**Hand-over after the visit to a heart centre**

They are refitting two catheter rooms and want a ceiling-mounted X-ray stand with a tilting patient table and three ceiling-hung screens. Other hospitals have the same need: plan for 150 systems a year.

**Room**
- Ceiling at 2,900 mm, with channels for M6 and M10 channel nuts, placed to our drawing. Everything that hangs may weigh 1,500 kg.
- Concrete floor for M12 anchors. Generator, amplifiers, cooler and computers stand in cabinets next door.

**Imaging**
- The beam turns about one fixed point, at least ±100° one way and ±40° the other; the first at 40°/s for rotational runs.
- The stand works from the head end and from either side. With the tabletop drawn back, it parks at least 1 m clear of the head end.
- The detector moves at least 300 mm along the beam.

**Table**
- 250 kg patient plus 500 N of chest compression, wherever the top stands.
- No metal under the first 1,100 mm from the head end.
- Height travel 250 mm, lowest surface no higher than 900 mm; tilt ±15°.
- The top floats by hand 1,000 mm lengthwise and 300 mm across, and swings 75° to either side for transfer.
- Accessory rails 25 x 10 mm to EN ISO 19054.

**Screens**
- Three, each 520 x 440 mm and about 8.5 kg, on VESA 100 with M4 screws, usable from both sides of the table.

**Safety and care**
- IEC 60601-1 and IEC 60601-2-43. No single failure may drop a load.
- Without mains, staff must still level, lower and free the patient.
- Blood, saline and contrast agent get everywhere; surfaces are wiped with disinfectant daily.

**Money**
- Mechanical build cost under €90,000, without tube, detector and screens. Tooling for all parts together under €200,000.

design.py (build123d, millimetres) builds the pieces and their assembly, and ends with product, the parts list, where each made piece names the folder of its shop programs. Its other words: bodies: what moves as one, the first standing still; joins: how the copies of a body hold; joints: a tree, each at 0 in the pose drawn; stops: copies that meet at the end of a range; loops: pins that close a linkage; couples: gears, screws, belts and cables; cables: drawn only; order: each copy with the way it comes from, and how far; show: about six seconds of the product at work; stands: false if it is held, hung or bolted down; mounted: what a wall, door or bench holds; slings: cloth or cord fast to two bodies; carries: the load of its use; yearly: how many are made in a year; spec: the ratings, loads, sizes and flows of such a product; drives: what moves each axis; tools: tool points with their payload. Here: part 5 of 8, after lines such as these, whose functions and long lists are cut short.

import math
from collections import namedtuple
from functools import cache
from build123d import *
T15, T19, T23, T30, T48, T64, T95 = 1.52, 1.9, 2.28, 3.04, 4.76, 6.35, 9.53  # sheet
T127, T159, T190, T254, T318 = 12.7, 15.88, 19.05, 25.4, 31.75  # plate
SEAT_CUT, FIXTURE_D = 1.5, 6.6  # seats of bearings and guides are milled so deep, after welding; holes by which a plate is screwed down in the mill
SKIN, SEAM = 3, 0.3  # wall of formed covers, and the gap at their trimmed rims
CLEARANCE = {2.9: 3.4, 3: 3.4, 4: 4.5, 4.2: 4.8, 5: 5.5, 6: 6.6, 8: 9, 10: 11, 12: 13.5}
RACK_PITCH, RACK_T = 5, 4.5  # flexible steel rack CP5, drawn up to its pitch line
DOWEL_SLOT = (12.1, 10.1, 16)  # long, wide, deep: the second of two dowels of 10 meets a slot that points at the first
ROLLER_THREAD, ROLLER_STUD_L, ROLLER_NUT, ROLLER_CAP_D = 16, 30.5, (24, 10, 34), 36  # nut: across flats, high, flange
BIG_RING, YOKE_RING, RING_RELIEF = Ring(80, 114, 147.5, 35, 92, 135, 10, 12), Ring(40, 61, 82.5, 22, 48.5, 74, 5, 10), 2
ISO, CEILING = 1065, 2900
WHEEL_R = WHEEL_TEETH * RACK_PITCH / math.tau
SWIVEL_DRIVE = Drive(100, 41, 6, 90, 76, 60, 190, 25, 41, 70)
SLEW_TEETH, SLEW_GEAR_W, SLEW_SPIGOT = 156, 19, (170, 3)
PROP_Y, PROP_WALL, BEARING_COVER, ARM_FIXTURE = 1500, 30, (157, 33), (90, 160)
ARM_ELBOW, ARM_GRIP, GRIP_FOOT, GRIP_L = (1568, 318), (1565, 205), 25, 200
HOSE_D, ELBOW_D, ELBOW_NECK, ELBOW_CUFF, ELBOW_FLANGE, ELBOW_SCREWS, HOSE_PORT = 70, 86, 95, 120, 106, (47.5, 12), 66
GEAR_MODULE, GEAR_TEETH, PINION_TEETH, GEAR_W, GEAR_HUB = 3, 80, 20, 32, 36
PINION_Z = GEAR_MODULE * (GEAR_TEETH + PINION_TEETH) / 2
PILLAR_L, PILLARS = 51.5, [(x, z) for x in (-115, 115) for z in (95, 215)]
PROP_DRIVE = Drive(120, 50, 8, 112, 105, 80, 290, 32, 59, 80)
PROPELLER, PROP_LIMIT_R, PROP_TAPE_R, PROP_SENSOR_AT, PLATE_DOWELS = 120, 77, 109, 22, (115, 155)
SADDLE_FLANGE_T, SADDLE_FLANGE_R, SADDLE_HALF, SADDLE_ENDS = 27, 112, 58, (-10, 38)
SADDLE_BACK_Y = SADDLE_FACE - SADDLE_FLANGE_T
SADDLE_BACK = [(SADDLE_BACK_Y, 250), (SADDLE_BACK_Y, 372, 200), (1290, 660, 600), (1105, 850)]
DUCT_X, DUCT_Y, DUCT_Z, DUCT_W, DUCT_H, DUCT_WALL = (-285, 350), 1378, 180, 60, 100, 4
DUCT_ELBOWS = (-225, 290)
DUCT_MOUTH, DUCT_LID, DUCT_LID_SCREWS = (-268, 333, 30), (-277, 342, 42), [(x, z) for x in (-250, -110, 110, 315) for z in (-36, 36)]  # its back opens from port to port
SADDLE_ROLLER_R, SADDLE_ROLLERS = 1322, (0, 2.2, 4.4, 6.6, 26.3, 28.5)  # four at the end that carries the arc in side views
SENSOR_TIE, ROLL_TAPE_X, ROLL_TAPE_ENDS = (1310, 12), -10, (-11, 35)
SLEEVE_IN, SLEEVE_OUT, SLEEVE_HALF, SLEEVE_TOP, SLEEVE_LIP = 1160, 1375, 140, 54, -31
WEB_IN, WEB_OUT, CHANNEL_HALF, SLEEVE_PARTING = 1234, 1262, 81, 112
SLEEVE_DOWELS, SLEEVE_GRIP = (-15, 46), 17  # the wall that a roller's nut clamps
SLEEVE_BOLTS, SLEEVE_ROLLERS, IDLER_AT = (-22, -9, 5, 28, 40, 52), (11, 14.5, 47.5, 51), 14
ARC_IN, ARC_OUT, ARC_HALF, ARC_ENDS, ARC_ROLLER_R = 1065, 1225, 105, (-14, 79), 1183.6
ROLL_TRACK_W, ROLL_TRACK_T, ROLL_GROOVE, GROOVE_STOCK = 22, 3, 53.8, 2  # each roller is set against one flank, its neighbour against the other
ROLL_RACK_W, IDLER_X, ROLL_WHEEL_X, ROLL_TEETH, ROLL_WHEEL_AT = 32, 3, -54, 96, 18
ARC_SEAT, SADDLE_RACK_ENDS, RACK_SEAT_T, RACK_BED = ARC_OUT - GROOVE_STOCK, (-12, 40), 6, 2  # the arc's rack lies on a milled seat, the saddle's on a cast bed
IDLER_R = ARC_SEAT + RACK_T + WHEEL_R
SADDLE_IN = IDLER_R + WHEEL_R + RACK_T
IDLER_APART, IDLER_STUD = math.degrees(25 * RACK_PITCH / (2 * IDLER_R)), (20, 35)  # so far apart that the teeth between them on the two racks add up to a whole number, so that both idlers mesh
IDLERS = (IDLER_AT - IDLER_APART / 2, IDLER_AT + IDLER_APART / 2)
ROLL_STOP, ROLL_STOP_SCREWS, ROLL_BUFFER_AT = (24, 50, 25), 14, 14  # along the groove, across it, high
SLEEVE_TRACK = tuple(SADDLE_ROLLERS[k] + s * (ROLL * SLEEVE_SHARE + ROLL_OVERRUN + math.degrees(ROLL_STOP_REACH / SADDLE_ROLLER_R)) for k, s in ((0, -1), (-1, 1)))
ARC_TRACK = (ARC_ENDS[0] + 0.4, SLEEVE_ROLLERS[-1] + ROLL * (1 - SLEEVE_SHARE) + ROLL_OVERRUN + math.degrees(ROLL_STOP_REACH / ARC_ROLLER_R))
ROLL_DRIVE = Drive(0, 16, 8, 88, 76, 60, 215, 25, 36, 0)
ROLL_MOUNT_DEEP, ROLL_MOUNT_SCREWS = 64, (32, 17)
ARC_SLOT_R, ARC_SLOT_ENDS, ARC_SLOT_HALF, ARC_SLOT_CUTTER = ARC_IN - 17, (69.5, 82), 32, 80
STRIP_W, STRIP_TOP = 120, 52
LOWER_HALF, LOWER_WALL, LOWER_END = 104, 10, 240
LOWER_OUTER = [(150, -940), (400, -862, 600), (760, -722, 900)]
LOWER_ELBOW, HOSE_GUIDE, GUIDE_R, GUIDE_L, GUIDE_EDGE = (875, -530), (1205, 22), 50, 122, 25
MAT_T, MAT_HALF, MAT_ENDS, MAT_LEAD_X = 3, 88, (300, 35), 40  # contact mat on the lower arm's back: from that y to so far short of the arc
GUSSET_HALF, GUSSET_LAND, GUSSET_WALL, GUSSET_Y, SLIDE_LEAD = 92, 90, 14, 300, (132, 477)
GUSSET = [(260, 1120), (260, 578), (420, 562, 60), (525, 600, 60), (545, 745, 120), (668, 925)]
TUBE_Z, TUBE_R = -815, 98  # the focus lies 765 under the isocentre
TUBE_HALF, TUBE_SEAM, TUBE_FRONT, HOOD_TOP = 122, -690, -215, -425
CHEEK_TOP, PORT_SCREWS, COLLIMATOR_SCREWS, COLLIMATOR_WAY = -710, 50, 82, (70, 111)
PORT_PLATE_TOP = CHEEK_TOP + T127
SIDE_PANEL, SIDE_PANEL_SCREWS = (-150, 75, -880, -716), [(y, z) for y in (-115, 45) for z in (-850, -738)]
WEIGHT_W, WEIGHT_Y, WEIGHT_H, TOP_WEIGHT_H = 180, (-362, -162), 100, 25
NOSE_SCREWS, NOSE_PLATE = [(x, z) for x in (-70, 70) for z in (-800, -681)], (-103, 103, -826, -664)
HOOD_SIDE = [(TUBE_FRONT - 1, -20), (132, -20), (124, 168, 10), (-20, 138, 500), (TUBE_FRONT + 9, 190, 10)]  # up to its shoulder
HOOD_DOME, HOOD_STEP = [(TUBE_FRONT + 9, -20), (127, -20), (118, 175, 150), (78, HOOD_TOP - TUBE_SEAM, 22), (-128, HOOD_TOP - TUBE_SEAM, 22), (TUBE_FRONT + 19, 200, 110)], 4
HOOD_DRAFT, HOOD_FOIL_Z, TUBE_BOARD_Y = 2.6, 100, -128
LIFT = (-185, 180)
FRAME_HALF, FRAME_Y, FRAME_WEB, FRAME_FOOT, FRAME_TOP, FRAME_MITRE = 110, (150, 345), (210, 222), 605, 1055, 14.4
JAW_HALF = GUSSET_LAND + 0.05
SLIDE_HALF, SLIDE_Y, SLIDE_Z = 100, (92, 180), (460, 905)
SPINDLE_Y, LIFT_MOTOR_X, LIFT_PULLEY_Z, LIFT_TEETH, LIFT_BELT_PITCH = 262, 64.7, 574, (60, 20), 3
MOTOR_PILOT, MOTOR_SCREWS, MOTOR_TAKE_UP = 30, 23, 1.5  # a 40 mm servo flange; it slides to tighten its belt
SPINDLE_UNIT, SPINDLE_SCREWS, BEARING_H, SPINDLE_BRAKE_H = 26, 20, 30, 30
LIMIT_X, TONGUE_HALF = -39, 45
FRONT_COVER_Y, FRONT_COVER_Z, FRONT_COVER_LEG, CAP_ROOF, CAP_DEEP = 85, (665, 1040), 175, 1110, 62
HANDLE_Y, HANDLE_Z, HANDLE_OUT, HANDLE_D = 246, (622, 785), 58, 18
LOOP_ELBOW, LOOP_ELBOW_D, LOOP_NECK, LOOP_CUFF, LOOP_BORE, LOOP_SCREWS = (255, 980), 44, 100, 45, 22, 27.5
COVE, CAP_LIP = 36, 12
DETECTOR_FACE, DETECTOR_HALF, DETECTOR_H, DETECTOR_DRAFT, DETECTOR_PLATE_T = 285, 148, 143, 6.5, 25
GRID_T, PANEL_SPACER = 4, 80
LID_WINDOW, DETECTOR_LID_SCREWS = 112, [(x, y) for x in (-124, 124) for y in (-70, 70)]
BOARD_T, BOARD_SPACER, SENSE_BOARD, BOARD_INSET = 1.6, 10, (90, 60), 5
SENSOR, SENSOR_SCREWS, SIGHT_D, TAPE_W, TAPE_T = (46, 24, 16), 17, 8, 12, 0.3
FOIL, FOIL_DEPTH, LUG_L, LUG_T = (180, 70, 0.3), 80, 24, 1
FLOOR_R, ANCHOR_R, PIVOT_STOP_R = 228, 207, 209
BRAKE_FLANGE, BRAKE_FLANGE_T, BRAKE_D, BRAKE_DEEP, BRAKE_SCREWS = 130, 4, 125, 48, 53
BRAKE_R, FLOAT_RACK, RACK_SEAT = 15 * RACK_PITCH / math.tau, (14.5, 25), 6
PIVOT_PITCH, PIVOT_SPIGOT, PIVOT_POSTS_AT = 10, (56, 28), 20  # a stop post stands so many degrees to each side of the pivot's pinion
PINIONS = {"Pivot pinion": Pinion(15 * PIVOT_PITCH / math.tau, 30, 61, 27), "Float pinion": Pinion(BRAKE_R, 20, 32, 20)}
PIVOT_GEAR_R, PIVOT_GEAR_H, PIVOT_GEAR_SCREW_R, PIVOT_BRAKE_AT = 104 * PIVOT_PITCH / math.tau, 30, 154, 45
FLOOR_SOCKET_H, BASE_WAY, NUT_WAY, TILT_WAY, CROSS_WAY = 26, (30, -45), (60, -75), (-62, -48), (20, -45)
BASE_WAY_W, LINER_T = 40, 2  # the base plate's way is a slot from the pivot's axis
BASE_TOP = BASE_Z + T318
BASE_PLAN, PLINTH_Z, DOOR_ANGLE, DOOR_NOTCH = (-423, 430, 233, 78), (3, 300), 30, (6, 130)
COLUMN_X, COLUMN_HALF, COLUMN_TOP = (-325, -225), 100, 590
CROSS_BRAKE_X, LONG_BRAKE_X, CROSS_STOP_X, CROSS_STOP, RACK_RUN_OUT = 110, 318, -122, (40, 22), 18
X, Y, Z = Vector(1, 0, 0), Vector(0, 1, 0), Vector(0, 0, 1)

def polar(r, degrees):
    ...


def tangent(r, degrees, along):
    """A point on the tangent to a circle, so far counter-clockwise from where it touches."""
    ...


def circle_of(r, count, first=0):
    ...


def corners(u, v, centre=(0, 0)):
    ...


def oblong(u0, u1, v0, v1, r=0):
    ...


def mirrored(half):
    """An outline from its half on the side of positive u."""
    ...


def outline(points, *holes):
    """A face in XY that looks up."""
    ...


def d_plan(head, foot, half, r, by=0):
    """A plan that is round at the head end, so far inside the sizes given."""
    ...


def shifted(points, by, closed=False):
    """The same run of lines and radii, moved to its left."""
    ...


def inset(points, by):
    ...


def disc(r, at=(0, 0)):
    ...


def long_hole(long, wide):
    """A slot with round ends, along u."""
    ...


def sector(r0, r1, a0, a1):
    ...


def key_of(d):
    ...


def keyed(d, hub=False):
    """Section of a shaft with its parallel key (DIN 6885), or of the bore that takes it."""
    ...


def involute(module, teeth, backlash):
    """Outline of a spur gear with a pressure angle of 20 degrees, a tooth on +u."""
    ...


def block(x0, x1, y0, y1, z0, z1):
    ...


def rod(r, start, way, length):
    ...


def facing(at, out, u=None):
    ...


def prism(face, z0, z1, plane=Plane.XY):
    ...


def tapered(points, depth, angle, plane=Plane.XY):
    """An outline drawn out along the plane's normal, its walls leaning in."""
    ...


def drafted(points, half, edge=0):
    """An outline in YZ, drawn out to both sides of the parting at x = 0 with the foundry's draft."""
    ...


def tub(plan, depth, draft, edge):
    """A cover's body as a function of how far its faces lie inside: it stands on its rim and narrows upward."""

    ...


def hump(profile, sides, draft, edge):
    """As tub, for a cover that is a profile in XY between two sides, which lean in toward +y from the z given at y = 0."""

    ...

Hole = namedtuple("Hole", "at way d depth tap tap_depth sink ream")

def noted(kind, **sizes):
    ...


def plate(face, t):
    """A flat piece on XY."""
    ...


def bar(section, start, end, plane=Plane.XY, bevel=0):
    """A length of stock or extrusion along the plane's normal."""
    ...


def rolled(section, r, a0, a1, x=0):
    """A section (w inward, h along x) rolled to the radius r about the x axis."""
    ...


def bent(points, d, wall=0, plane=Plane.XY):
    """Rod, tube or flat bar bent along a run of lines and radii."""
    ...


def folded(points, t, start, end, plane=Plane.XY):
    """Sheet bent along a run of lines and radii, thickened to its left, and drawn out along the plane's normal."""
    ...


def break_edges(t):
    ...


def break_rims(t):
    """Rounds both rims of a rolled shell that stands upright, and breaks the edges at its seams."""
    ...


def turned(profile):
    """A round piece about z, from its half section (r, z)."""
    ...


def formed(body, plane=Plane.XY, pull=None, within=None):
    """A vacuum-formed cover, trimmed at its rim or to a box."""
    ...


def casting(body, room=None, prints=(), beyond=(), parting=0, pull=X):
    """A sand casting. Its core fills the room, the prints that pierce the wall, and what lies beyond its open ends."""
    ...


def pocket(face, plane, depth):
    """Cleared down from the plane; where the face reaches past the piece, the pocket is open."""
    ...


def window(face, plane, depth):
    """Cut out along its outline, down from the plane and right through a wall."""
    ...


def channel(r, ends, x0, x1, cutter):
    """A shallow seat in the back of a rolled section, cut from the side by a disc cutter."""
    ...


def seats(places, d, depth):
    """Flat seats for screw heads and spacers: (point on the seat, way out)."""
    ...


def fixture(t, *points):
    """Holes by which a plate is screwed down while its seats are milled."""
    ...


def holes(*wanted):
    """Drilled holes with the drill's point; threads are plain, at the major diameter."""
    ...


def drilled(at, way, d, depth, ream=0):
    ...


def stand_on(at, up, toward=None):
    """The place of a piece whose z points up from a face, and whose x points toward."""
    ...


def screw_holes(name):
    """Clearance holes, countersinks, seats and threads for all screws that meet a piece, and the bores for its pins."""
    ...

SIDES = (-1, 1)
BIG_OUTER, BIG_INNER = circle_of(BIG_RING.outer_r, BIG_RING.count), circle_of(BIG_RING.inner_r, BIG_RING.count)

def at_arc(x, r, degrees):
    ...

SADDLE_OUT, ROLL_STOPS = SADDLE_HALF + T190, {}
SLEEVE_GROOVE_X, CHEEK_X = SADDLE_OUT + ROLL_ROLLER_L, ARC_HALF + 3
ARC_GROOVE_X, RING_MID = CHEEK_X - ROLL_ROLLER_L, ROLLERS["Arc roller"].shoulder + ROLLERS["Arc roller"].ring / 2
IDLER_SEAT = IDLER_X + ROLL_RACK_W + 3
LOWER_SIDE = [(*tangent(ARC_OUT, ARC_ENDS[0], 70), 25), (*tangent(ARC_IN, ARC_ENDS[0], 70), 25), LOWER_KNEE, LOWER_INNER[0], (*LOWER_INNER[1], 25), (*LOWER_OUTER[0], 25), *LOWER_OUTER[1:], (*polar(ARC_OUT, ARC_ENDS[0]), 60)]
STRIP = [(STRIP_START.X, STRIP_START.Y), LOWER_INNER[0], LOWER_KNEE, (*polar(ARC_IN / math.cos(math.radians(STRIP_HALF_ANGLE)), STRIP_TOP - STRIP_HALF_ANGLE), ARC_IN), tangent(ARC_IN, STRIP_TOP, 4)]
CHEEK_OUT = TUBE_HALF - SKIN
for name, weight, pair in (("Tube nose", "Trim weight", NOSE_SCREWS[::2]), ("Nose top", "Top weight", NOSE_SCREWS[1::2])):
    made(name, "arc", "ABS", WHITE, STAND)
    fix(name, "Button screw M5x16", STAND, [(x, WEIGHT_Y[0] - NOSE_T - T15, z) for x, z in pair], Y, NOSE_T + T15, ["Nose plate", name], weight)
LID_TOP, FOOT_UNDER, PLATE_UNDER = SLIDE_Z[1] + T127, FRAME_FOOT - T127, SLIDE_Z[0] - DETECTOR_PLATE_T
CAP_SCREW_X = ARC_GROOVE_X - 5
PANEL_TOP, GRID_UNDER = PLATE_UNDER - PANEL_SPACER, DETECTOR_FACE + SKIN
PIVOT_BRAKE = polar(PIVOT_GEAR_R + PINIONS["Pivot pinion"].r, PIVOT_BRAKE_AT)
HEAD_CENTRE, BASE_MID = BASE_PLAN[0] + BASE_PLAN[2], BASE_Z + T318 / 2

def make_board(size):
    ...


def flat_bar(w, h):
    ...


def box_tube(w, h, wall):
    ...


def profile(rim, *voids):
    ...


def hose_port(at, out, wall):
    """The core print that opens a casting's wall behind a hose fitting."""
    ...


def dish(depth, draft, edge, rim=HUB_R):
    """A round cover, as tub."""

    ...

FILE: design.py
def make_release_button():
    with BuildPart() as p:
        revolve(Plane.XZ * outline([(0, 5 - GRIP_FOOT), (6, 5 - GRIP_FOOT), (6, 0), (7.5, 0), (7.5, 2), (5, 2), (5, 4, 1), (0, 4)]), Axis.Z)
    return p.part


def hose_flange():
    extrude(disc(ELBOW_FLANGE / 2), 5)
    add(rod(HOSE_PORT / 2 - 0.4, (0, 0, 0), -Z, 4))  # pilot in the port


def make_hose_elbow():
    r, centre = ELBOW_D / 2, Vector(0, 0, ELBOW_NECK)
    ball = [(0, -ELBOW_CUFF), (r - 2, -ELBOW_CUFF), (r, 4 - ELBOW_CUFF), (r, r, r - 1), (0, r)]
    with BuildPart() as p:
        hose_flange()
        add(rod(r - 4, (0, 0, 0), Z, ELBOW_NECK))
        revolve(Pos(centre) * outline(ball), Axis(centre, Y))
        bore = HOSE_D / 2 + 1
        revolve(Pos(centre) * outline([(0, -ELBOW_CUFF), (bore, -ELBOW_CUFF), (bore, bore, bore - 1), (0, bore)]), Axis(centre, Y), mode=Mode.SUBTRACT)
        add(rod(bore - 2, (0, 0, 5), Z, ELBOW_NECK - 5), mode=Mode.SUBTRACT)
        add(rod(HOSE_PORT / 2 - 3, (0, 0, -4), Z, 9), mode=Mode.SUBTRACT)
        screw_holes("Hose elbow")
    return p.part


def make_hose_cuff():
    with BuildPart() as p:
        hose_flange()
        add(rod(ELBOW_D / 2 - 2, (0, 0, 0), Z, 70))
        add(rod(HOSE_D / 2 + 1, (0, 0, 10), Z, 60), mode=Mode.SUBTRACT)
        add(rod(HOSE_PORT / 2 - 3, (0, 0, -4), Z, 14), mode=Mode.SUBTRACT)
        screw_holes("Hose cuff")
    return p.part


# ================================================================ propeller
def spur_teeth(teeth, start, end):
    """Hobbed teeth on a turned blank."""
    noted("hobbed", module=GEAR_MODULE, teeth=teeth, start=start, end=end, backlash=0.15)
    tip = GEAR_MODULE * (teeth / 2 + 1)
    extrude(Pos(0, 0, start - 1) * disc(tip + 1).cut(involute(GEAR_MODULE, teeth, 0.15)).face(), end - start + 2, dir=Z, mode=Mode.SUBTRACT)


def make_bearing_cover():
    r, deep = BEARING_COVER
    with BuildPart() as p:
        formed(dish(deep, 3, 7, r))
        window(disc(BIG_RING.split + 2), Plane.XY.offset(deep), SKIN)
        screw_holes("Bearing cover")
    return p.part


def make_propeller_gear():
    tip, hub, pilot, bore, top = GEAR_MODULE * (GEAR_TEETH / 2 + 1), BIG_RING.split - 5, BIG_RING.bore - 0.12, 55, GEAR_HUB + GEAR_W
    with BuildPart() as p:
        turned([(bore, -5), (pilot - 1, -5), (pilot, -4), (pilot, 0), (hub, 0), (hub, GEAR_HUB), (tip, GEAR_HUB), (tip, top), (bore, top)])
        spur_teeth(GEAR_TEETH, GEAR_HUB, top)
        screw_holes("Propeller gear")
    return p.part


def made_pinion(drive, top):
    tip, bore, (key, _, deep) = GEAR_MODULE * (PINION_TEETH / 2 + 1), drive.shaft / 2 + 0.015, key_of(drive.shaft)  # keyway to DIN 6885; held by retaining compound
    with BuildPart() as p:
        turned([(bore, 0), (tip, 0), (tip, top), (bore, top)])
        spur_teeth(PINION_TEETH, 0, top)
        noted("keyway", w=key + 0.06, to=bore + deep, start=0, end=top)
        extrude(keyed(2 * bore, True), top, dir=Z, mode=Mode.SUBTRACT)
    return p.part


def make_swivel_pinion():
    return made_pinion(SWIVEL_DRIVE, SLEW_GEAR_W + 2)


def make_propeller_pinion():
    return made_pinion(PROP_DRIVE, GEAR_W + 2)


def make_drive_pillar():
    with BuildPart() as p:
        turned([(5.5, 0), (10.5, 0), (11, 0.5), (11, PILLAR_L), (5.5, PILLAR_L)])
    return p.part


def make_drive_plate():
    with BuildPart() as p:
        plate(outline(oblong(-131, 131, 8 - PINION_Z, 82, 12)).cut(disc(PROP_DRIVE.spigot / 2 - 2)).face(), T127)
        window(disc(PROP_DRIVE.spigot / 2 + 0.01), Plane.XY.offset(T127), T127)  # for the gearmotor's spigot
        pocket(long_hole(*DOWEL_SLOT[:2]), Plane.XY.offset(T127).shift_origin((-PLATE_DOWELS[0], PLATE_DOWELS[1] - PINION_Z, T127)), T127 + 0.5)  # for the second dowel
        fixture(T127, *corners(82, 55))
        screw_holes("Drive plate")
    return p.part


# ================================================================ saddle, sleeve and arc
def make_saddle_flange():
    pilot, t = BIG_RING.bore - 0.03, SADDLE_FLANGE_T
    with BuildPart() as p:
        turned([(45, -t - 4), (pilot - 1, -t - 4), (pilot, -t - 3), (pilot, -t), (SADDLE_FLANGE_R, -t), (SADDLE_FLANGE_R, 0), (45, 0)])
        screw_holes("Saddle flange")
    return p.part


def make_saddle_plate():
    a0, a1 = SADDLE_ENDS
    rim = [polar(1200, a0), (*polar(1375, a0), 20), (SADDLE_BACK_Y, -SADDLE_FLANGE_R - 8), *SADDLE_BACK[1:3], SADDLE_BACK[3], polar(1200, a1)]
    with BuildPart() as p:
        with BuildSketch(mode=Mode.PRIVATE) as blank:
            add(outline(rim))
            Circle(SADDLE_IN, mode=Mode.SUBTRACT)
            add(outline(oblong(DUCT_Y, 1500, DUCT_Z - DUCT_H / 2 - 0.2, DUCT_Z + DUCT_H / 2 + 0.2)), mode=Mode.SUBTRACT)
        plate(blank.sketch.face(), T190)
        break_edges(T190)
        screw_holes("Saddle plate")
    return p.part


def make_saddle_tie():
    with BuildPart() as p:
        bar(flat_bar(20, 40), -SADDLE_HALF, SADDLE_HALF, Plane.YZ)
        screw_holes("Saddle tie")
    return p.part


def make_sensor_tie():
    with BuildPart() as p:
        bar(flat_bar(30, 20), -SADDLE_HALF, SADDLE_HALF, Plane.YZ)
        screw_holes("Sensor tie")
    return p.part


def make_rack_seat():
    with BuildPart() as p:
        rolled(flat_bar(RACK_SEAT_T, SADDLE_HALF - IDLER_X), SADDLE_IN + RACK_BED + RACK_SEAT_T / 2, *SADDLE_RACK_ENDS, (SADDLE_HALF + IDLER_X) / 2)
        screw_holes("Rack seat")
    return p.part


def make_rack_bed():
    with BuildPart() as p:
        extrude(Plane.YZ.offset(IDLER_X) * sector(SADDLE_IN, SADDLE_IN + RACK_BED, *SADDLE_RACK_ENDS), ROLL_RACK_W, dir=X)
        screw_holes("Rack bed")
    return p.part


def make_roll_stop():
    long, wide, high = ROLL_STOP
    with BuildPart() as p:
        bar(flat_bar(wide, high), -long / 2, long / 2, facing((0, 0, high / 2), X, Y))
        screw_holes("Roll stop")
    return p.part


def make_hose_duct():
    with BuildPart() as p:
        bar(box_tube(DUCT_W, DUCT_H, DUCT_WALL), *DUCT_X, Plane.YZ)
        for x in DUCT_ELBOWS:
            pocket(disc(HOSE_PORT / 2), facing((x, -DUCT_W / 2, 0), -Y), DUCT_WALL + 1)
        pocket(outline(oblong(*DUCT_MOUTH[:2], -DUCT_MOUTH[2], DUCT_MOUTH[2], 12)), facing((0, DUCT_W / 2, 0), Y, X), DUCT_WALL + 1)
        holes(drilled((0, 0, DUCT_H / 2), -Z, 25, DUCT_WALL + 1))  # way for the roll drive's cables
        screw_holes("Hose duct")
    return p.part


def make_duct_lid():
    x0, x1, half = DUCT_LID
    with BuildPart() as p:
        plate(outline(oblong(x0, x1, -half, half, 6)), T19)
        break_edges(T19)
        screw_holes("Duct lid")
    return p.part


def make_duct_plug():
    rim = oblong(-DUCT_W / 2, DUCT_W / 2, -DUCT_H / 2, DUCT_H / 2, 2 * DUCT_WALL)
    with BuildPart() as p:
        extrude(outline(rim), 4)
        extrude(outline(inset(rim, DUCT_WALL), inset(rim, DUCT_WALL + 2)), 8, dir=-Z)
    return p.part


def make_roll_mount():
    with BuildPart() as p:
        bar(flat_bar(ROLL_DRIVE.head, ROLL_MOUNT_DEEP), 0, ROLL_DRIVE.high)
        screw_holes("Roll mount")
    return p.part


def make_saddle_cover():
    with BuildPart() as p:
        folded(shifted(SADDLE_BACK, -T19), T19, -SADDLE_OUT, SADDLE_OUT, Plane.YZ)
        break_edges(T19)
        screw_holes("Saddle cover")
    return p.part


def make_curved_rack(name, r, ends, x):
    with BuildPart() as p:
        extrude(Plane.YZ.offset(x) * sector(r, r + RACK_T, *ends), ROLL_RACK_W, dir=X)
        screw_holes(name)
    return p.part


def make_idler_stud():
    r, long = IDLER_STUD[0] / 2 - 0.01, IDLER_STUD[1]
    with BuildPart() as p:
        revolve(Plane.XZ * outline([(0, -long), (r - 0.5, -long), (r, 0.5 - long), (r, 0), (r + 4, 0), (r + 4, 2.9), (r, 2.9), (r, 29.1), (r + 4, 29.1), (r + 4, 34), (0, 34)]), Axis.Z)
        with BuildSketch(Plane.XY.offset(34)):
            RegularPolygon(5, 6, major_radius=False)
        extrude(amount=-8, mode=Mode.SUBTRACT)
        screw_holes("Idler stud")
    return p.part


def make_idler():
    with BuildPart() as p:
        add(rod(WHEEL_R - 0.1, (0, 0, 3), Z, ROLL_RACK_W))
        add([rod(IDLER_STUD[0] / 2 + 0.03, (0, 0, 0), Z, 40), rod(IDLER_STUD[0] / 2 + 4.5, (0, 0, 29), Z, 10)], mode=Mode.SUBTRACT)
    return p.part


def sleeve_half(name, s):
    """One half of the sleeve: the cheek beside the arc, half of the web, and the wall with the saddle's groove."""
    # The upper end stays open, where the saddle and its rack come out at full roll
    parting, cheek = SLEEVE_PARTING, CHEEK_X - 1
    section = [(-2, WEB_IN), (-2, WEB_OUT + 1.5), (CHANNEL_HALF, WEB_OUT + 3, 5), (CHANNEL_HALF, SLEEVE_OUT - 1, 3), (parting, SLEEVE_OUT), (120, SLEEVE_OUT - 0.3, 8),
               (SLEEVE_HALF, WEB_OUT, 30), (SLEEVE_HALF, SLEEVE_IN + 0.6, 8), (parting, SLEEVE_IN), (cheek, SLEEVE_IN + 0.2), (cheek, WEB_IN - 2, 5)]
    ends = [polar(1000, SLEEVE_TOP), (*polar(1366, SLEEVE_TOP), 20), polar(1420, SLEEVE_TOP - 9), polar(1800, 15), polar(1420, -17), (*polar(1362, -25), 40), (*polar(1290, -26.5), 100), polar(1140, SLEEVE_LIP - 1), polar(1000, SLEEVE_LIP)]
    radial = at_arc(0, 1, SLEEVE_LIP - 3)
    body = Solid.revolve(facing((0, 0, 0), X.cross(radial), X) * outline([(s * p[0], *p[1:]) for p in section]), SLEEVE_TOP - SLEEVE_LIP + 6, Axis.X)
    body = (body & Pos(s * parting, 0, 0) * drafted(ends, 120)).solid()
    if s > 0:
        body = body.fuse(*(Solid.make_cone(17, 20, cheek + 6, facing(at_arc(-2, IDLER_R, a), X)) for a in IDLERS)).solid()

    def from_joint(x):
        return facing((s * x, 0, 0), -X * s, -Y * s)

    def ring(r0, r1):
        face = sector(r0, r1, SLEEVE_LIP - 3, SLEEVE_TOP + 3)
        return face if s < 0 else face.mirror(Plane.YZ)

    with BuildPart() as p:
        casting(body, parting=s * parting, pull=X * s)
        pocket(ring(WEB_IN - 14, WEB_OUT + 26), from_joint(-3), 3)
        pocket(ring(SADDLE_ROLLER_R - ROLL_GROOVE / 2, SADDLE_ROLLER_R + ROLL_GROOVE / 2), from_joint(CHANNEL_HALF - 1), SLEEVE_GROOVE_X - CHANNEL_HALF + 1)
        pocket(outline(oblong(-s * (SLEEVE_OUT - 1.5), -s * (SLEEVE_OUT + 40), -60, 60, 10)), facing((s * (CHANNEL_HALF - 1), 0, 0), -X * s, -Y * s), 45)  # the gate is milled off here
        if s < 0:
            pocket(ring(WEB_OUT, WEB_OUT + 24), from_joint(0), 2 - ROLL_WHEEL_X)  # seat of the roll rack
        else:
            pocket(outline(oblong(-45, 45, -68, 68, 10)), facing(at_arc(0, IDLER_R, IDLER_AT), -X, at_arc(0, 1, IDLER_AT)), IDLER_SEAT)
            lower, upper = (at_arc(0, (WEB_IN + WEB_OUT) / 2, a) for a in SLEEVE_DOWELS)
            pocket(long_hole(*DOWEL_SLOT[:2]), facing(upper, -X, upper - lower), DOWEL_SLOT[2])
        seats([(at_arc(s * CHEEK_X, ARC_ROLLER_R, a), -X * s) for a in SLEEVE_ROLLERS], 45, 2)
        for a in SLEEVE_ROLLERS:  # for the rollers' nuts
            pocket(disc(ROLLER_CAP_D / 2), facing(at_arc(s * (SLEEVE_HALF + 1), ARC_ROLLER_R, a), X * s), SLEEVE_HALF + 1 - CHEEK_X - SLEEVE_GRIP)
        screw_holes(name)
    return p.part


def make_near_sleeve():
    return sleeve_half("Near sleeve", -1)


def make_far_sleeve():
    return sleeve_half("Far sleeve", 1)


def roll_track(roller_r, side, ends):
    with BuildPart() as p:
        rolled(flat_bar(ROLL_TRACK_T, ROLL_TRACK_W), roller_r + side * (ROLL_GROOVE - ROLL_TRACK_T) / 2, *ends)
    return p.part


def make_sleeve_inner_track():
    return roll_track(SADDLE_ROLLER_R, -1, SLEEVE_TRACK)


def make_sleeve_outer_track():
    return roll_track(SADDLE_ROLLER_R, 1, SLEEVE_TRACK)


def make_arc_inner_track():
    return roll_track(ARC_ROLLER_R, -1, ARC_TRACK)


def make_arc_outer_track():
    return roll_track(ARC_ROLLER_R, 1, ARC_TRACK)


def side_track(roller_r, ends):
    """A flat strip on the groove's floor, on which the side rollers run."""
    with BuildPart() as p:
        plate(sector(roller_r - ROLL_TRACK_W / 2, roller_r + ROLL_TRACK_W / 2, *ends), T30)
    return p.part


def make_sleeve_side_track():
    return side_track(SADDLE_ROLLER_R, SLEEVE_TRACK)


def make_arc_side_track():
    return side_track(ARC_ROLLER_R, ARC_TRACK)


def make_roll_tape():
    with BuildPart() as p:
        extrude(Plane.YZ * sector(WEB_OUT, WEB_OUT + TAPE_T, *ROLL_TAPE_ENDS), TAPE_W / 2, both=True)
    return p.part


def make_hose_guide():
    cup = dish(GUIDE_L, 1.5, GUIDE_EDGE, GUIDE_R)
    with BuildPart() as p:
        casting(cup(0, 0), dish(GUIDE_L - 6, 3.5, GUIDE_EDGE, GUIDE_R)(5, 0), [Solid.make_cone(GUIDE_R - 5, GUIDE_R - 7, 30, facing((0, 0, 0), -Z))], pull=Z)
        screw_holes("Hose guide")
    return p.part


def make_arc():
    mid, low, high = (ARC_IN + ARC_OUT) / 2, ARC_ROLLER_R - ROLL_GROOVE / 2, ARC_ROLLER_R + ROLL_GROOVE / 2
    groove = [(ARC_HALF, low + GROOVE_STOCK), (ARC_GROOVE_X + GROOVE_STOCK, low + GROOVE_STOCK), (ARC_GROOVE_X + GROOVE_STOCK, high - GROOVE_STOCK), (ARC_HALF, high - GROOVE_STOCK)]
    rim = mirrored([(GUSSET_HALF, ARC_IN, 6), (ARC_HALF, ARC_IN + 13, 6), *groove, (ARC_HALF, ARC_OUT, 4)])
    void = mirrored([(ARC_HALF - 10, ARC_IN + 12, 10), (ARC_HALF - 10, low - 10, 4), (ARC_GROOVE_X - 10, low - 10, 4), (ARC_GROOVE_X - 10, ARC_OUT - 12, 4)])
    with BuildPart() as p:
        rolled(profile(*([(mid - q[1], q[0], *q[2:]) for q in run] for run in (rim, void))), mid, *ARC_ENDS)
        with BuildSketch(Plane.YZ):
            SlotArc(Edge.make_circle(ARC_SLOT_R, Plane.XY, *ARC_SLOT_ENDS), ARC_SLOT_CUTTER)
        extrude(amount=ARC_SLOT_HALF, both=True, mode=Mode.SUBTRACT)  # for the lift's nut and the cables
        true_groove = sector(low, high, ARC_ENDS[0] - 2, ARC_ENDS[1] + 2)  # milled after rolling and welding
        pocket(true_groove, Plane.YZ.offset(ARC_HALF), ARC_HALF - ARC_GROOVE_X)
        pocket(true_groove.mirror(Plane.YZ), facing((-ARC_HALF, 0, 0), -X, -Y), ARC_HALF - ARC_GROOVE_X)
        channel(ARC_SEAT, ARC_ENDS, IDLER_X - 1, IDLER_X + ROLL_RACK_W + 1, ARC_SLOT_CUTTER)  # the rack's seat, in the set-up of the far groove
        screw_holes("Arc")
    return p.part


def make_lower_arm():
    start, side = ARC_ENDS[0], LOWER_SIDE
    collar = drafted(oblong(LOWER_END - 40, LOWER_END + 35, -916, PORT_PLATE_TOP + 6, 12), TUBE_HALF, 7)
    room = prism(outline(inset(side, LOWER_WALL + 1)), LOWER_WALL - LOWER_HALF, LOWER_HALF - LOWER_WALL, Plane.YZ)
    beyond = [block(-200, 200, 0, LOWER_END, -1000, -600), prism(outline([polar(900, start), polar(1400, start), tangent(1400, start, 200), tangent(900, start, 200)]), -200, 200, Plane.YZ)]
    with BuildPart() as p:
        casting(drafted(side, LOWER_HALF, 10).fuse(collar).solid(), room, [hose_port((LOWER_HALF, *LOWER_ELBOW), X, LOWER_WALL)], beyond)
        screw_holes("Lower arm")
    return p.part


def make_contact_mat():
    (first, short), (y, z, _) = MAT_ENDS, LOWER_OUTER[-1]
    back = [(first, -ISO), (first, LOWER_OUTER[1][1] + 30), (y, z + 60), *(tangent(ARC_OUT + by, ARC_ENDS[0], -short) for by in (-60, 60)), (ARC_OUT + 60, -ISO)]
    with BuildPart() as p:
        add(drafted(inset(LOWER_SIDE, -MAT_T), MAT_HALF))
        add(drafted(inset(LOWER_SIDE, -0.05), LOWER_HALF), mode=Mode.SUBTRACT)
        extrude(Plane.YZ * outline(back), LOWER_HALF, both=True, mode=Mode.INTERSECT)
    return p.part


def make_gusset():
    side = [(*GUSSET[0], 25), (*GUSSET[1], 25), *GUSSET[2:-1], (*GUSSET[-1], 25)]
    room = prism(outline(inset(side, 15)), GUSSET_WALL - GUSSET_HALF, GUSSET_HALF - GUSSET_WALL, Plane.YZ)
    beyond = [block(-200, 200, 0, GUSSET_Y, 500, 1200), prism(sector(ARC_IN, 1300, 40, 85), -200, 200, Plane.YZ)]
    with BuildPart() as p:
        casting(drafted(side, GUSSET_HALF, 9), room, beyond=beyond)
        for s in SIDES:  # lands for the lift frame's jaws
            pocket(outline(oblong(s * (GUSSET_Y - 20), s * (FRAME_Y[1] + 1), 540, 1120)), facing((s * GUSSET_HALF, 0, 0), X * s, Y * s), GUSSET_HALF - GUSSET_LAND)
        screw_holes("Gusset")
    return p.part


def make_inner_strip():
    with BuildPart() as p:
        folded(STRIP, SKIN, -STRIP_W / 2, STRIP_W / 2, Plane.YZ)
        screw_holes("Inner strip")
    return p.part


# ================================================================ tube end
def make_tube_cheek():
    high = CHEEK_TOP + SEAT_CUT
    with BuildPart() as p:
        plate(outline([(LOWER_END, high), (-190, high, 5), (-190, -868, 25), (LOWER_END, -892)]), T127)
        pocket(outline(oblong(-205, LOWER_END + 15, -T127 - 6, 6)), facing((0, high, 0), Y, X), SEAT_CUT)  # the port plate's seat, true to the arc's grooves
        screw_holes("Tube cheek")
    return p.part


def make_port_plate():
    half = CHEEK_OUT - 0.5
    rim = mirrored([(WEIGHT_W / 2, WEIGHT_Y[0] + 10, 6), (WEIGHT_W / 2, -190, 6), (half, -190, 6), (half, LOWER_END - 1)])
    with BuildPart() as p:
        plate(outline(rim).cut(disc(28), disc(12.5, COLLIMATOR_WAY)).face(), T127)  # beam port, and the way for the collimator's lead
        screw_holes("Port plate")
    return p.part


def make_x_ray_tube():
    with BuildPart() as p:
        revolve(outline([(0, -150), (48, -150, 8), (48, -72), (TUBE_R, -72, 25), (TUBE_R, 100, 25), (68, 100), (68, 200, 6), (0, 200)]), Axis.Y)
        extrude(Pos(0, 0, 60) * outline(oblong(-64, 64, -64, 64, 8)), CHEEK_TOP - TUBE_Z - 60)
        add(rod(22, (0, 0, CHEEK_TOP - TUBE_Z), -Z, 12), mode=Mode.SUBTRACT)  # beam port
        for s in SIDES:
            add(rod(24, (s * 30, 200, -12), Y, 14))  # ring nuts of the high-voltage sockets
            add(rod(7, (s * 30, 200, 38), Y, 14))  # coolant couplings
        screw_holes("X-ray tube")
    return p.part


def make_collimator():
    high = HOOD_TOP - SKIN - PORT_PLATE_TOP
    with BuildPart() as p:
        extrude(outline(oblong(-94, 94, -94, 94, 10)), 8)
        extrude(Pos(0, 0, 8) * outline(oblong(-100, 100, -72, 72, 12)), high - 68)
        extrude(outline(oblong(-80, 80, -60, 60, 12)), high)
        add(rod(50, (0, 0, high), -Z, 3), mode=Mode.SUBTRACT)  # exit window
        screw_holes("Collimator")
    return p.part


def weight(name, high):
    with BuildPart() as p:
        bar(flat_bar(high, WEIGHT_W), 0, WEIGHT_Y[1] - WEIGHT_Y[0], facing((0, 0, 0), Y, Z))
        screw_holes(name)
    return p.part


def make_trim_weight():
    return weight("Trim weight", WEIGHT_H)


def make_top_weight():
    return weight("Top weight", TOP_WEIGHT_H)

def tube_shell(name, s):
    side = [(290, -600, 30), (TUBE_FRONT, -600, 30), (TUBE_FRONT, -895, 26), (20, -948, 650), (290, -912, 30)]
    with BuildPart() as p:
        formed(tub([(s * q[0], *q[1:]) for q in side], TUBE_HALF - SEAM, 2.6, 12), facing((s * SEAM, 0, 0), X * s, Y * s), within=block(-200, 200, -300, LOWER_END - 1, -1000, TUBE_SEAM - 0.5))
        window(outline(oblong(-WEIGHT_W / 2 - 3, WEIGHT_W / 2 + 3, CHEEK_TOP - WEIGHT_H - 5, -650, 5)), facing((0, TUBE_FRONT - 1, 0), -Y, X), 14)
        screw_holes(name)
    return p.part


def make_near_tube_shell():
    return tube_shell("Near tube shell", -1)


def make_far_tube_shell():
    return tube_shell("Far tube shell", 1)


def make_side_panel():
    with BuildPart() as p:
        plate(outline(oblong(*SIDE_PANEL, 8)), T15)
        break_edges(T15)
        screw_holes("Side panel")
    return p.part


def make_tube_hood():
    foot, dome = hump(HOOD_SIDE, (-TUBE_HALF, TUBE_HALF), HOOD_DRAFT, 8), hump(HOOD_DOME, (HOOD_STEP - TUBE_HALF, TUBE_HALF - HOOD_STEP), HOOD_DRAFT, 10)
    with BuildPart() as p:
        formed(lambda wall, over: foot(wall, over).fuse(dome(wall, over)).solid(), facing((0, 0, TUBE_SEAM), X, Y), Z, block(-200, 200, -300, 200, TUBE_SEAM, 0))
        window(disc(55), Plane.XY.offset(HOOD_TOP), SKIN)
        pocket(outline(oblong(-WEIGHT_W / 2 - 3, WEIGHT_W / 2 + 3, -TUBE_FRONT - 20, -TUBE_FRONT + 20)), facing((0, 0, TUBE_SEAM), -Z, X), PORT_PLATE_TOP + TOP_WEIGHT_H + 3 - TUBE_SEAM)
        screw_holes("Tube hood")
    return p.part


def nose(name, low, high):
    base = TUBE_FRONT - 0.5
    long = base - WEIGHT_Y[0] + SKIN
    side = [(-893, -20), (-650, -20), (-658, long, 13), (-832, long, 13)]
    with BuildPart() as p:
        formed(hump(side, (-116, 116), 2.6, 10), facing((0, base, 0), X, Z), -Y, block(-200, 200, -400, base, low, high))
        screw_holes(name)
    return p.part


def make_tube_nose():
    return nose("Tube nose", -1000, TUBE_SEAM - 0.5)


def make_nose_top():
    return nose("Nose top", TUBE_SEAM, -600)


def make_nose_plate():
    with BuildPart() as p:
        plate(outline(oblong(*NOSE_PLATE, 6)), T15)
        screw_holes("Nose plate")
    return p.part


# ================================================================ detector lift
def make_lift_frame():
    (front, back), (web0, web1) = FRAME_Y, FRAME_WEB
    rim = mirrored([(102, web0, 2), (102, front, 1), (FRAME_HALF, front, 3), (FRAME_HALF, back, 8), (JAW_HALF + 1, back), (JAW_HALF, back - 2), (JAW_HALF, GUSSET_Y), (96, GUSSET_Y - 4), (96, web1, 2)])
    with BuildPart() as p:
        bar(profile(rim), FRAME_FOOT, FRAME_TOP + front * math.tan(math.radians(FRAME_MITRE)), bevel=-FRAME_MITRE)
        window(outline(oblong(-25, 25, SLIDE_Z[1] + LIFT[0], 1100, 3)), facing((0, web0, 0), -Y, X), web1 - web0)  # the lid's tongue runs here and stops at its foot
        screw_holes("Lift frame")
    return p.part


def make_detector_slide():
    front, back = SLIDE_Y
    rim = mirrored([(SLIDE_HALF, front, 12), (SLIDE_HALF, back, 5)])
    void = mirrored([(74, front + 6, 4), (74, front + 26, 6), (SLIDE_HALF - 6, front + 26, 4), (SLIDE_HALF - 6, back - 26, 4), (74, back - 26, 6), (74, back - 9, 4)])
    with BuildPart() as p:
        bar(profile(rim, void), *SLIDE_Z)
        holes(drilled((SLIDE_HALF, *SLIDE_LEAD), -X, 25, 8))  # for the detector's cable loop
        screw_holes("Detector slide")
    return p.part


def make_slide_lid():
    rim = mirrored([(SLIDE_HALF, SLIDE_Y[0], 12), (SLIDE_HALF, SLIDE_Y[1], 5), (22, SLIDE_Y[1], 4), (22, SPINDLE_Y + 28, 8)])
    with BuildPart() as p:
        plate(outline(rim).cut(disc(14.2, (0, SPINDLE_Y))).face(), T127)
        screw_holes("Slide lid")
    return p.part


def make_lift_foot():
    with BuildPart() as p:
        plate(outline(oblong(-FRAME_HALF, FRAME_HALF, FRAME_WEB[0] - 3, GUSSET_Y - 2, 3)).cut(disc(10, (0, SPINDLE_Y))).face(), T127)
        for y, d in ((0, MOTOR_PILOT + 0.2), (-MOTOR_SCREWS, 5), (MOTOR_SCREWS, 5)):
            with BuildSketch(mode=Mode.PRIVATE) as slot, Locations((LIFT_MOTOR_X, SPINDLE_Y + y)):
                SlotCenterToCenter(2 * MOTOR_TAKE_UP, d)
            window(slot.sketch.face(), Plane.XY.offset(T127), T127)
        screw_holes("Lift foot")
    return p.part


def make_spindle_bearing():
    with BuildPart() as p:
        extrude(outline(oblong(-SPINDLE_UNIT, SPINDLE_UNIT, -SPINDLE_UNIT, SPINDLE_UNIT, 5)), BEARING_H)
        add([rod(6.03, (0, 0, 0), Z, BEARING_H), rod(12.03, (0, 0, 7.97), Z, 14.06)], mode=Mode.SUBTRACT)
        screw_holes("Spindle bearing")
    return p.part


def make_spindle_brake():
    with BuildPart() as p:
        extrude(outline(oblong(-SPINDLE_UNIT, SPINDLE_UNIT, -SPINDLE_UNIT, SPINDLE_UNIT, 5)), SPINDLE_BRAKE_H)
        add([rod(11, (0, 0, 0), Z, SPINDLE_BRAKE_H), rod(22.05, (0, 0, 4.97), Z, 8.06)], mode=Mode.SUBTRACT)
        screw_holes("Spindle brake")
    return p.part


def make_brake_disc():
    with BuildPart() as p:
        add(rod(22, (0, 0, 5), Z, 8))
        extrude(keyed(16.03, 0.3), SPINDLE_BRAKE_H, dir=Z, mode=Mode.SUBTRACT)
    return p.part


def make_lift_spindle():
    end = LIFT_PULLEY_Z - FRAME_FOOT
    with BuildPart() as p:
        revolve(Plane.XZ * outline([(0, end), (6, end), (6, 8), (12, 8), (12, 22), (6, 22), (6, 31), (8, 33), (8, 504), (7, 505), (0, 505)]), Axis.Z)
        extrude(Pos(0, 0, end) * keyed(12), 12, dir=Z)
        extrude(Pos(0, 0, BEARING_H + 3) * keyed(16), 14, dir=Z)  # seat of the brake's disc, below the thread
    return p.part


def make_lift_nut():
    with BuildPart() as p:
        revolve(Plane.XZ * outline([(8.03, -52), (14, -52), (14, -33), (12, -33), (12, -32), (14, -32), (14, 0), (24, 0), (24, 10), (8.03, 10)]), Axis.Z)  # the safety nut is the part below the groove
        screw_holes("Lift nut")
    return p.part


def make_lift_motor():
    with BuildPart() as p:
        extrude(Rot(0, 0, 45) * outline(oblong(-20, 20, -20, 20, 3)), 105)
        add([rod(18, (0, 0, 0), Z, 135), rod(MOTOR_PILOT / 2, (0, 0, 0), -Z, 2.5)])
        add([rod(4.03, (0, 0, -3), Z, 13), rod(12.03, (0, 0, 9.97), Z, 20.06)], mode=Mode.SUBTRACT)
        screw_holes("Lift motor")
    return p.part


def make_lift_shaft():
    end = LIFT_PULLEY_Z - FRAME_FOOT
    with BuildPart() as p:
        revolve(Plane.XZ * outline([(0, end), (4, end), (4, 10), (12, 10), (12, 30), (0, 30)]), Axis.Z)
        extrude(Pos(0, 0, end) * keyed(8), 12, dir=Z)
    return p.part


def make_belt_cover():
    case = tub(oblong(-38, 86, -35, 35, 20), 24, 2, 4)
    with BuildPart() as p:
        add(facing((0, 0, 0), -Z, X) * case(0, 0))
        extrude(outline(oblong(-53, 101, -8, 8, 6)), 3, dir=-Z)
        add(facing((0, 0, 0), -Z, X) * case(2, 5), mode=Mode.SUBTRACT)
        screw_holes("Belt cover")
    return p.part


def make_lift_handle():
    half = (HANDLE_Z[1] - HANDLE_Z[0]) / 2
    with BuildPart() as p:
        bent([(-half, 0), (-half, HANDLE_OUT, 50), (half, HANDLE_OUT, 50), (half, 0)], HANDLE_D, plane=Plane.XZ)
        screw_holes("Lift handle")
    return p.part


def make_loop_elbow():
    r, bore, centre = LOOP_ELBOW_D / 2, LOOP_BORE / 2, Vector(0, 0, LOOP_NECK)
    with BuildPart() as p:
        extrude(disc(LOOP_SCREWS + 5), 4)
        add(rod(r - 4, (0, 0, 0), Z, LOOP_NECK))
        revolve(Pos(centre) * outline([(0, -LOOP_CUFF), (r - 4, -LOOP_CUFF), (r, r, r - 2), (0, r)]), Axis(centre, Y))
        add([rod(bore, (0, 0, 0), Z, LOOP_NECK), rod(bore + 1, centre + Y * (bore + 2), -Y, 2 * LOOP_CUFF)], mode=Mode.SUBTRACT)
        screw_holes("Loop elbow")
    return p.part


def make_front_cover():
    inside = FRONT_COVER_Y + T19
    with BuildPart() as p:
        folded([(FRAME_HALF, FRONT_COVER_LEG), (FRAME_HALF, inside, 16), (-FRAME_HALF, inside, 16), (-FRAME_HALF, FRONT_COVER_LEG)], T19, *FRONT_COVER_Z)
        break_edges(T19)
        screw_holes("Front cover")
    return p.part


def make_head_cap():
    end, low, half, wall = ARC_ENDS[1], FRONT_COVER_Z[1] + 0.5, FRAME_HALF + 2, 5
    foot = (CAP_ROOF - CAP_DEEP * math.cos(math.radians(end))) / math.sin(math.radians(end))
    side = [(FRONT_COVER_Y, 990, 15), (FRONT_COVER_Y, CAP_ROOF, 13), (*tangent(foot, end, CAP_DEEP), 8), (*tangent(ARC_OUT + 1, end, CAP_DEEP), 13), (*tangent(ARC_OUT + 1, end, -40), 15), (240, 990, 15)]
    bosses = [rod(7, (s * CAP_SCREW_X, *tangent(ARC_ROLLER_R, end, CAP_DEEP)), at_arc(0, 1, end - 90), CAP_DEEP + 2) for s in SIDES]
    mitre = FRAME_TOP + 1 - 200 * math.tan(math.radians(FRAME_MITRE))
    beyond = [[(0, 900), (0, low), (FRAME_Y[0] - 1, low), (FRAME_Y[0] - 1, FRAME_TOP + 1), (FRAME_Y[0] + 199, mitre), (FRAME_Y[0] + 199, 900)], [polar(900, end), polar(1400, end), tangent(1400, end, -200), tangent(900, end, -200)]]
    groove = [tangent(ARC_ROLLER_R + s * (ROLL_GROOVE / 2 + 3) - 8, end, along) for s, along in ((-1, -90), (1, -90), (1, 90), (-1, 90))]  # it runs out on the far side
    outer, inner = (tapered([(-u, v) for u, v, _ in inset(groove, -by)], CAP_LIP + 1 + by, 6, facing((half + 1, 0, 0), -X, -Y)) for by in (0, wall))
    with BuildPart() as p:
        casting(drafted(side, half, 10).cut(outer).solid(), drafted(inset(side, wall), half - 6, 4).cut(*bosses, inner).solid(), beyond=[prism(outline(run), -200, 200, Plane.YZ) for run in beyond])
        screw_holes("Head cap")
    return p.part


def make_detector_plate():
    half = DETECTOR_HALF - 13
    rim = mirrored([(half, -half, 30), (half, half, 20), (SLIDE_HALF, half, 10), (SLIDE_HALF, SLIDE_Y[1], 5), (TONGUE_HALF, SLIDE_Y[1], 7), (TONGUE_HALF, FRAME_WEB[0] - 4, 5)])
    with BuildPart() as p:
        bar(flat_bar(2 * half + 10, DETECTOR_PLATE_T), -half - 5, FRAME_WEB[0] + 1, facing((0, 0, DETECTOR_PLATE_T / 2), Y, X))
        top = Plane.XY.offset(DETECTOR_PLATE_T)
        window(outline(oblong(-200, 200, -200, 260), rim), top, DETECTOR_PLATE_T)
        window(disc(16, (0, sum(SLIDE_Y) / 2 - 10)), top, DETECTOR_PLATE_T)  # cable way
        screw_holes("Detector plate")
    return p.part


def cove(half):
    """A moulding that blends two faces, easy to wipe."""
    with BuildPart() as p:
        bar(profile([(0, 0), (COVE, 0), (COVE, 1.5), (1.5, 1.5, COVE - 2), (1.5, COVE), (0, COVE)]), -half, half)
    return p.part


def make_slide_cove():
    return cove(SLIDE_HALF - 12)


def make_detector_lid():
    high, w = PLATE_UNDER - DETECTOR_FACE - DETECTOR_H, LID_WINDOW
    with BuildPart() as p:
        formed(tub(oblong(-DETECTOR_HALF, DETECTOR_HALF, -DETECTOR_HALF, DETECTOR_HALF, 48), high - SEAM, 2.6, 6), Plane.XY.offset(SEAM))
        window(outline(mirrored([(w, -w, 12), (w, w, 12), (20, w, 6), (20, DETECTOR_HALF - 8, 6)])), Plane.XY.offset(high), SKIN)
        screw_holes("Detector lid")
    return p.part


def make_detector_panel():
    with BuildPart() as p:
        extrude(outline(oblong(-116, 116, -116, 116, 25)), PANEL_TOP - GRID_UNDER - GRID_T)
        add(block(-25, 25, 85, 110, 0, PANEL_TOP - GRID_UNDER - GRID_T + 12))  # keyed sockets for data and 24 V
        screw_holes("Detector panel")
    return p.part


def make_scatter_grid():
    with BuildPart() as p:
        extrude(outline(oblong(-113, 113, -113, 113, 25)), GRID_T)
        screw_holes("Scatter grid")
    return p.part


def make_detector_cover():
    with BuildPart() as p:
        formed(tub(oblong(-DETECTOR_HALF, DETECTOR_HALF, -DETECTOR_HALF, DETECTOR_HALF, 48), DETECTOR_H, DETECTOR_DRAFT, 14), facing((0, 0, 0), -Z, X))
        window(outline(oblong(-92, 92, -92, 92, 8)), facing((0, 0, -DETECTOR_H), -Z, X), SKIN)
        screw_holes("Detector cover")
    return p.part


def make_sensing_foil():
    with BuildPart() as p:
        extrude(outline(oblong(-FOIL[0] / 2, FOIL[0] / 2, -FOIL[1] / 2, FOIL[1] / 2, 5)), FOIL[2])
    return p.part


def make_proximity_board():
    return make_board(SENSE_BOARD)


# ================================================================ table: floor plate, pivot and column
def make_floor_socket():
    with BuildPart() as p:
        extrude(outline(oblong(-40, 40, -40, 40, 10)), FLOOR_SOCKET_H)
    return p.part


def make_floor_plate():
    with BuildPart() as p:
        plate(disc(FLOOR_R).cut(disc(BIG_RING.split + 3)).face(), T190)
        holes(*(Hole(Vector(*at, T190), -Z, CLEARANCE[12], T190 + 1, 0, 0, 26.9, 0) for at in circle_of(ANCHOR_R, 6, 30)))  # for the building's M12 floor anchors, ISO 10642
        pocket(disc(BIG_RING.outside + 0.05).cut(disc(BIG_RING.split - 6)).face(), Plane.XY.offset(T190), SEAT_CUT)  # seat and pilot of the outer ring
        fixture(T190, *circle_of(FLOOR_R - 42, 4, 45))
        screw_holes("Floor plate")
    return p.part


def make_pivot_gear():
    with BuildPart() as p:
        extrude(disc(PIVOT_GEAR_R).cut(disc(BIG_RING.outside + 0.1)).face(), PIVOT_GEAR_H, dir=Z)  # centred on the bearing, drawn to its pitch circle
        screw_holes("Pivot gear")
    return p.part


def make_holding_brake(name, pinion, spigot=None):
    half, r = BRAKE_FLANGE / 2, PINIONS[pinion].shaft / 2
    with BuildPart() as p:
        extrude(outline(oblong(-half, half, -half, half, 8)), BRAKE_FLANGE_T, dir=-Z)
        add(rod(BRAKE_D / 2, (0, 0, 0), -Z, BRAKE_DEEP))
        if spigot:  # it holds the pinion's outer bearing
            d, long = spigot
            revolve(Plane.XZ * outline([(0, 0), (d / 2 - 0.02, 0), (d / 2 - 0.02, long - 1), (d / 2 - 1, long), (0, long)]), Axis.Z)
        add([rod(r + 0.03, (0, 0, -10), Z, BRAKE_DEEP), rod(r + 10.03, (0, 0, -9.97), -Z, 20.06)], mode=Mode.SUBTRACT)
        screw_holes(name)
    return p.part


def make_brake_pinion(name):
    pitch_r, shaft, top, face = PINIONS[name]
    r, tip = shaft / 2, pitch_r - 0.1
    with BuildPart() as p:
        revolve(Plane.XZ * outline([(0, -30), (r + 10, -30), (r + 10, -10), (r, -10), (r, top - face), (tip, top - face), (tip, top), (0, top)]), Axis.Z)
    return p.part


def make_float_rack(name, travel):
    half = travel / 2 + RACK_RUN_OUT
    with BuildPart() as p:
        add(block(-half, half, 0, FLOAT_RACK[0], -FLOAT_RACK[1], 0))
        screw_holes(name)
    return p.part


def base_way(by=0):
    """The slot in which the cables rise from the pivot's axis, so far inside its wall."""
    wide, end = BASE_WAY_W - 2 * by, Vector(BASE_WAY)
    return stand_on(end / 2, Z, end) * long_hole(end.length + wide, wide)


def make_way_liner():
    with BuildPart() as p:
        extrude(base_way().cut(base_way(LINER_T)).face(), T318)
    return p.part


def make_base_plate():
    with BuildPart() as p:
        with BuildSketch(mode=Mode.PRIVATE) as blank:
            add(outline(d_plan(*BASE_PLAN)))
            add([base_way(), disc(PIVOT_SPIGOT[0] / 2 - 3, PIVOT_BRAKE)], mode=Mode.SUBTRACT)  # ways for the cables and the brake's pinion
        plate(blank.sketch.face(), T318)
        under = facing((0, 0, 0), -Z, X)
        pocket(disc(BIG_RING.split).cut(disc(BIG_RING.bore - 0.05)).face(), under, SEAT_CUT)  # seat and pilot of the inner ring
        pocket(disc(BIG_RING.outside + 4).cut(disc(BIG_RING.split - 2)).face(), under, SEAT_CUT + RING_RELIEF)  # clear of the outer ring
        window(disc(PIVOT_SPIGOT[0] / 2 + 0.01, (PIVOT_BRAKE[0], -PIVOT_BRAKE[1])), under, T318)  # in the same set-up, so that the gears' centres hold
        fixture(T318, *corners(170, 205, (40, 0)))
        holes(*(drilled((*at, T318), -Z, 18, T318 + 1) for at in BIG_OUTER))  # ways for the outer ring's screws
        screw_holes("Base plate")
    return p.part


def half_plan(plan, side):
    """One side of a plan, between the seams at the head end and at the foot, running clockwise."""
    head, foot, half, r = plan
    run = [(head, 0), (head, half, half - 0.5), (foot, half, r), (foot, 0)]
    return run if side > 0 else [(p[0], -p[1], *p[2:]) for p in run[::-1]]


def round_head(a0, a1):
    """The plinth's run round the head end, clockwise between two angles."""
    r = BASE_PLAN[2]
    run = [(*tangent(r, a0, 0.3), 0), (*polar(r / math.cos(math.radians(a0 - a1) / 2), (a0 + a1) / 2), r), (*tangent(r, a1, -0.3), 0)]
    return [(HEAD_CENTRE + u, v, radius) for u, v, radius in run]


def plinth(name, run, notches=()):
    wide, low = DOOR_NOTCH
    with BuildPart() as p:
        folded(run, T19, *PLINTH_Z)
        break_rims(T19)
        for a in notches:
            window(outline(oblong(-wide, wide, low, PLINTH_Z[1] + 1)), facing(Vector(HEAD_CENTRE, 0) + polar(BASE_PLAN[2] + T19, a), polar(1, a), polar(1, a + 90)), 2 * T19)
        screw_holes(name)
    return p.part


def make_near_plinth():
    _, foot, half, r = BASE_PLAN
    return plinth("Near plinth", [(foot, -0.5), (foot, -half, r), *round_head(270, 180.4 + DOOR_ANGLE)[1:]])


def make_far_plinth():
    _, foot, half, r = BASE_PLAN
    return plinth("Far plinth", [*round_head(179.8, 90)[:2], (foot, half, r), (foot, 0.5)])


def make_plinth_door():
    return plinth("Plinth door", round_head(180 + DOOR_ANGLE, 180.2), (180, 180 + DOOR_ANGLE))


def make_column():
    with BuildPart() as p:
        bar(box_tube(COLUMN_X[1] - COLUMN_X[0], 2 * COLUMN_HALF, 10), BASE_TOP, COLUMN_TOP)
    return p.part


def rail_groove(guide, at, ends):
    """The seat of a profile rail that lies along v; its flanks are the rail's shoulders."""
    return outline(oblong(at - guide.rail_w / 2 - 0.03, at + guide.rail_w / 2 + 0.03, *ends))
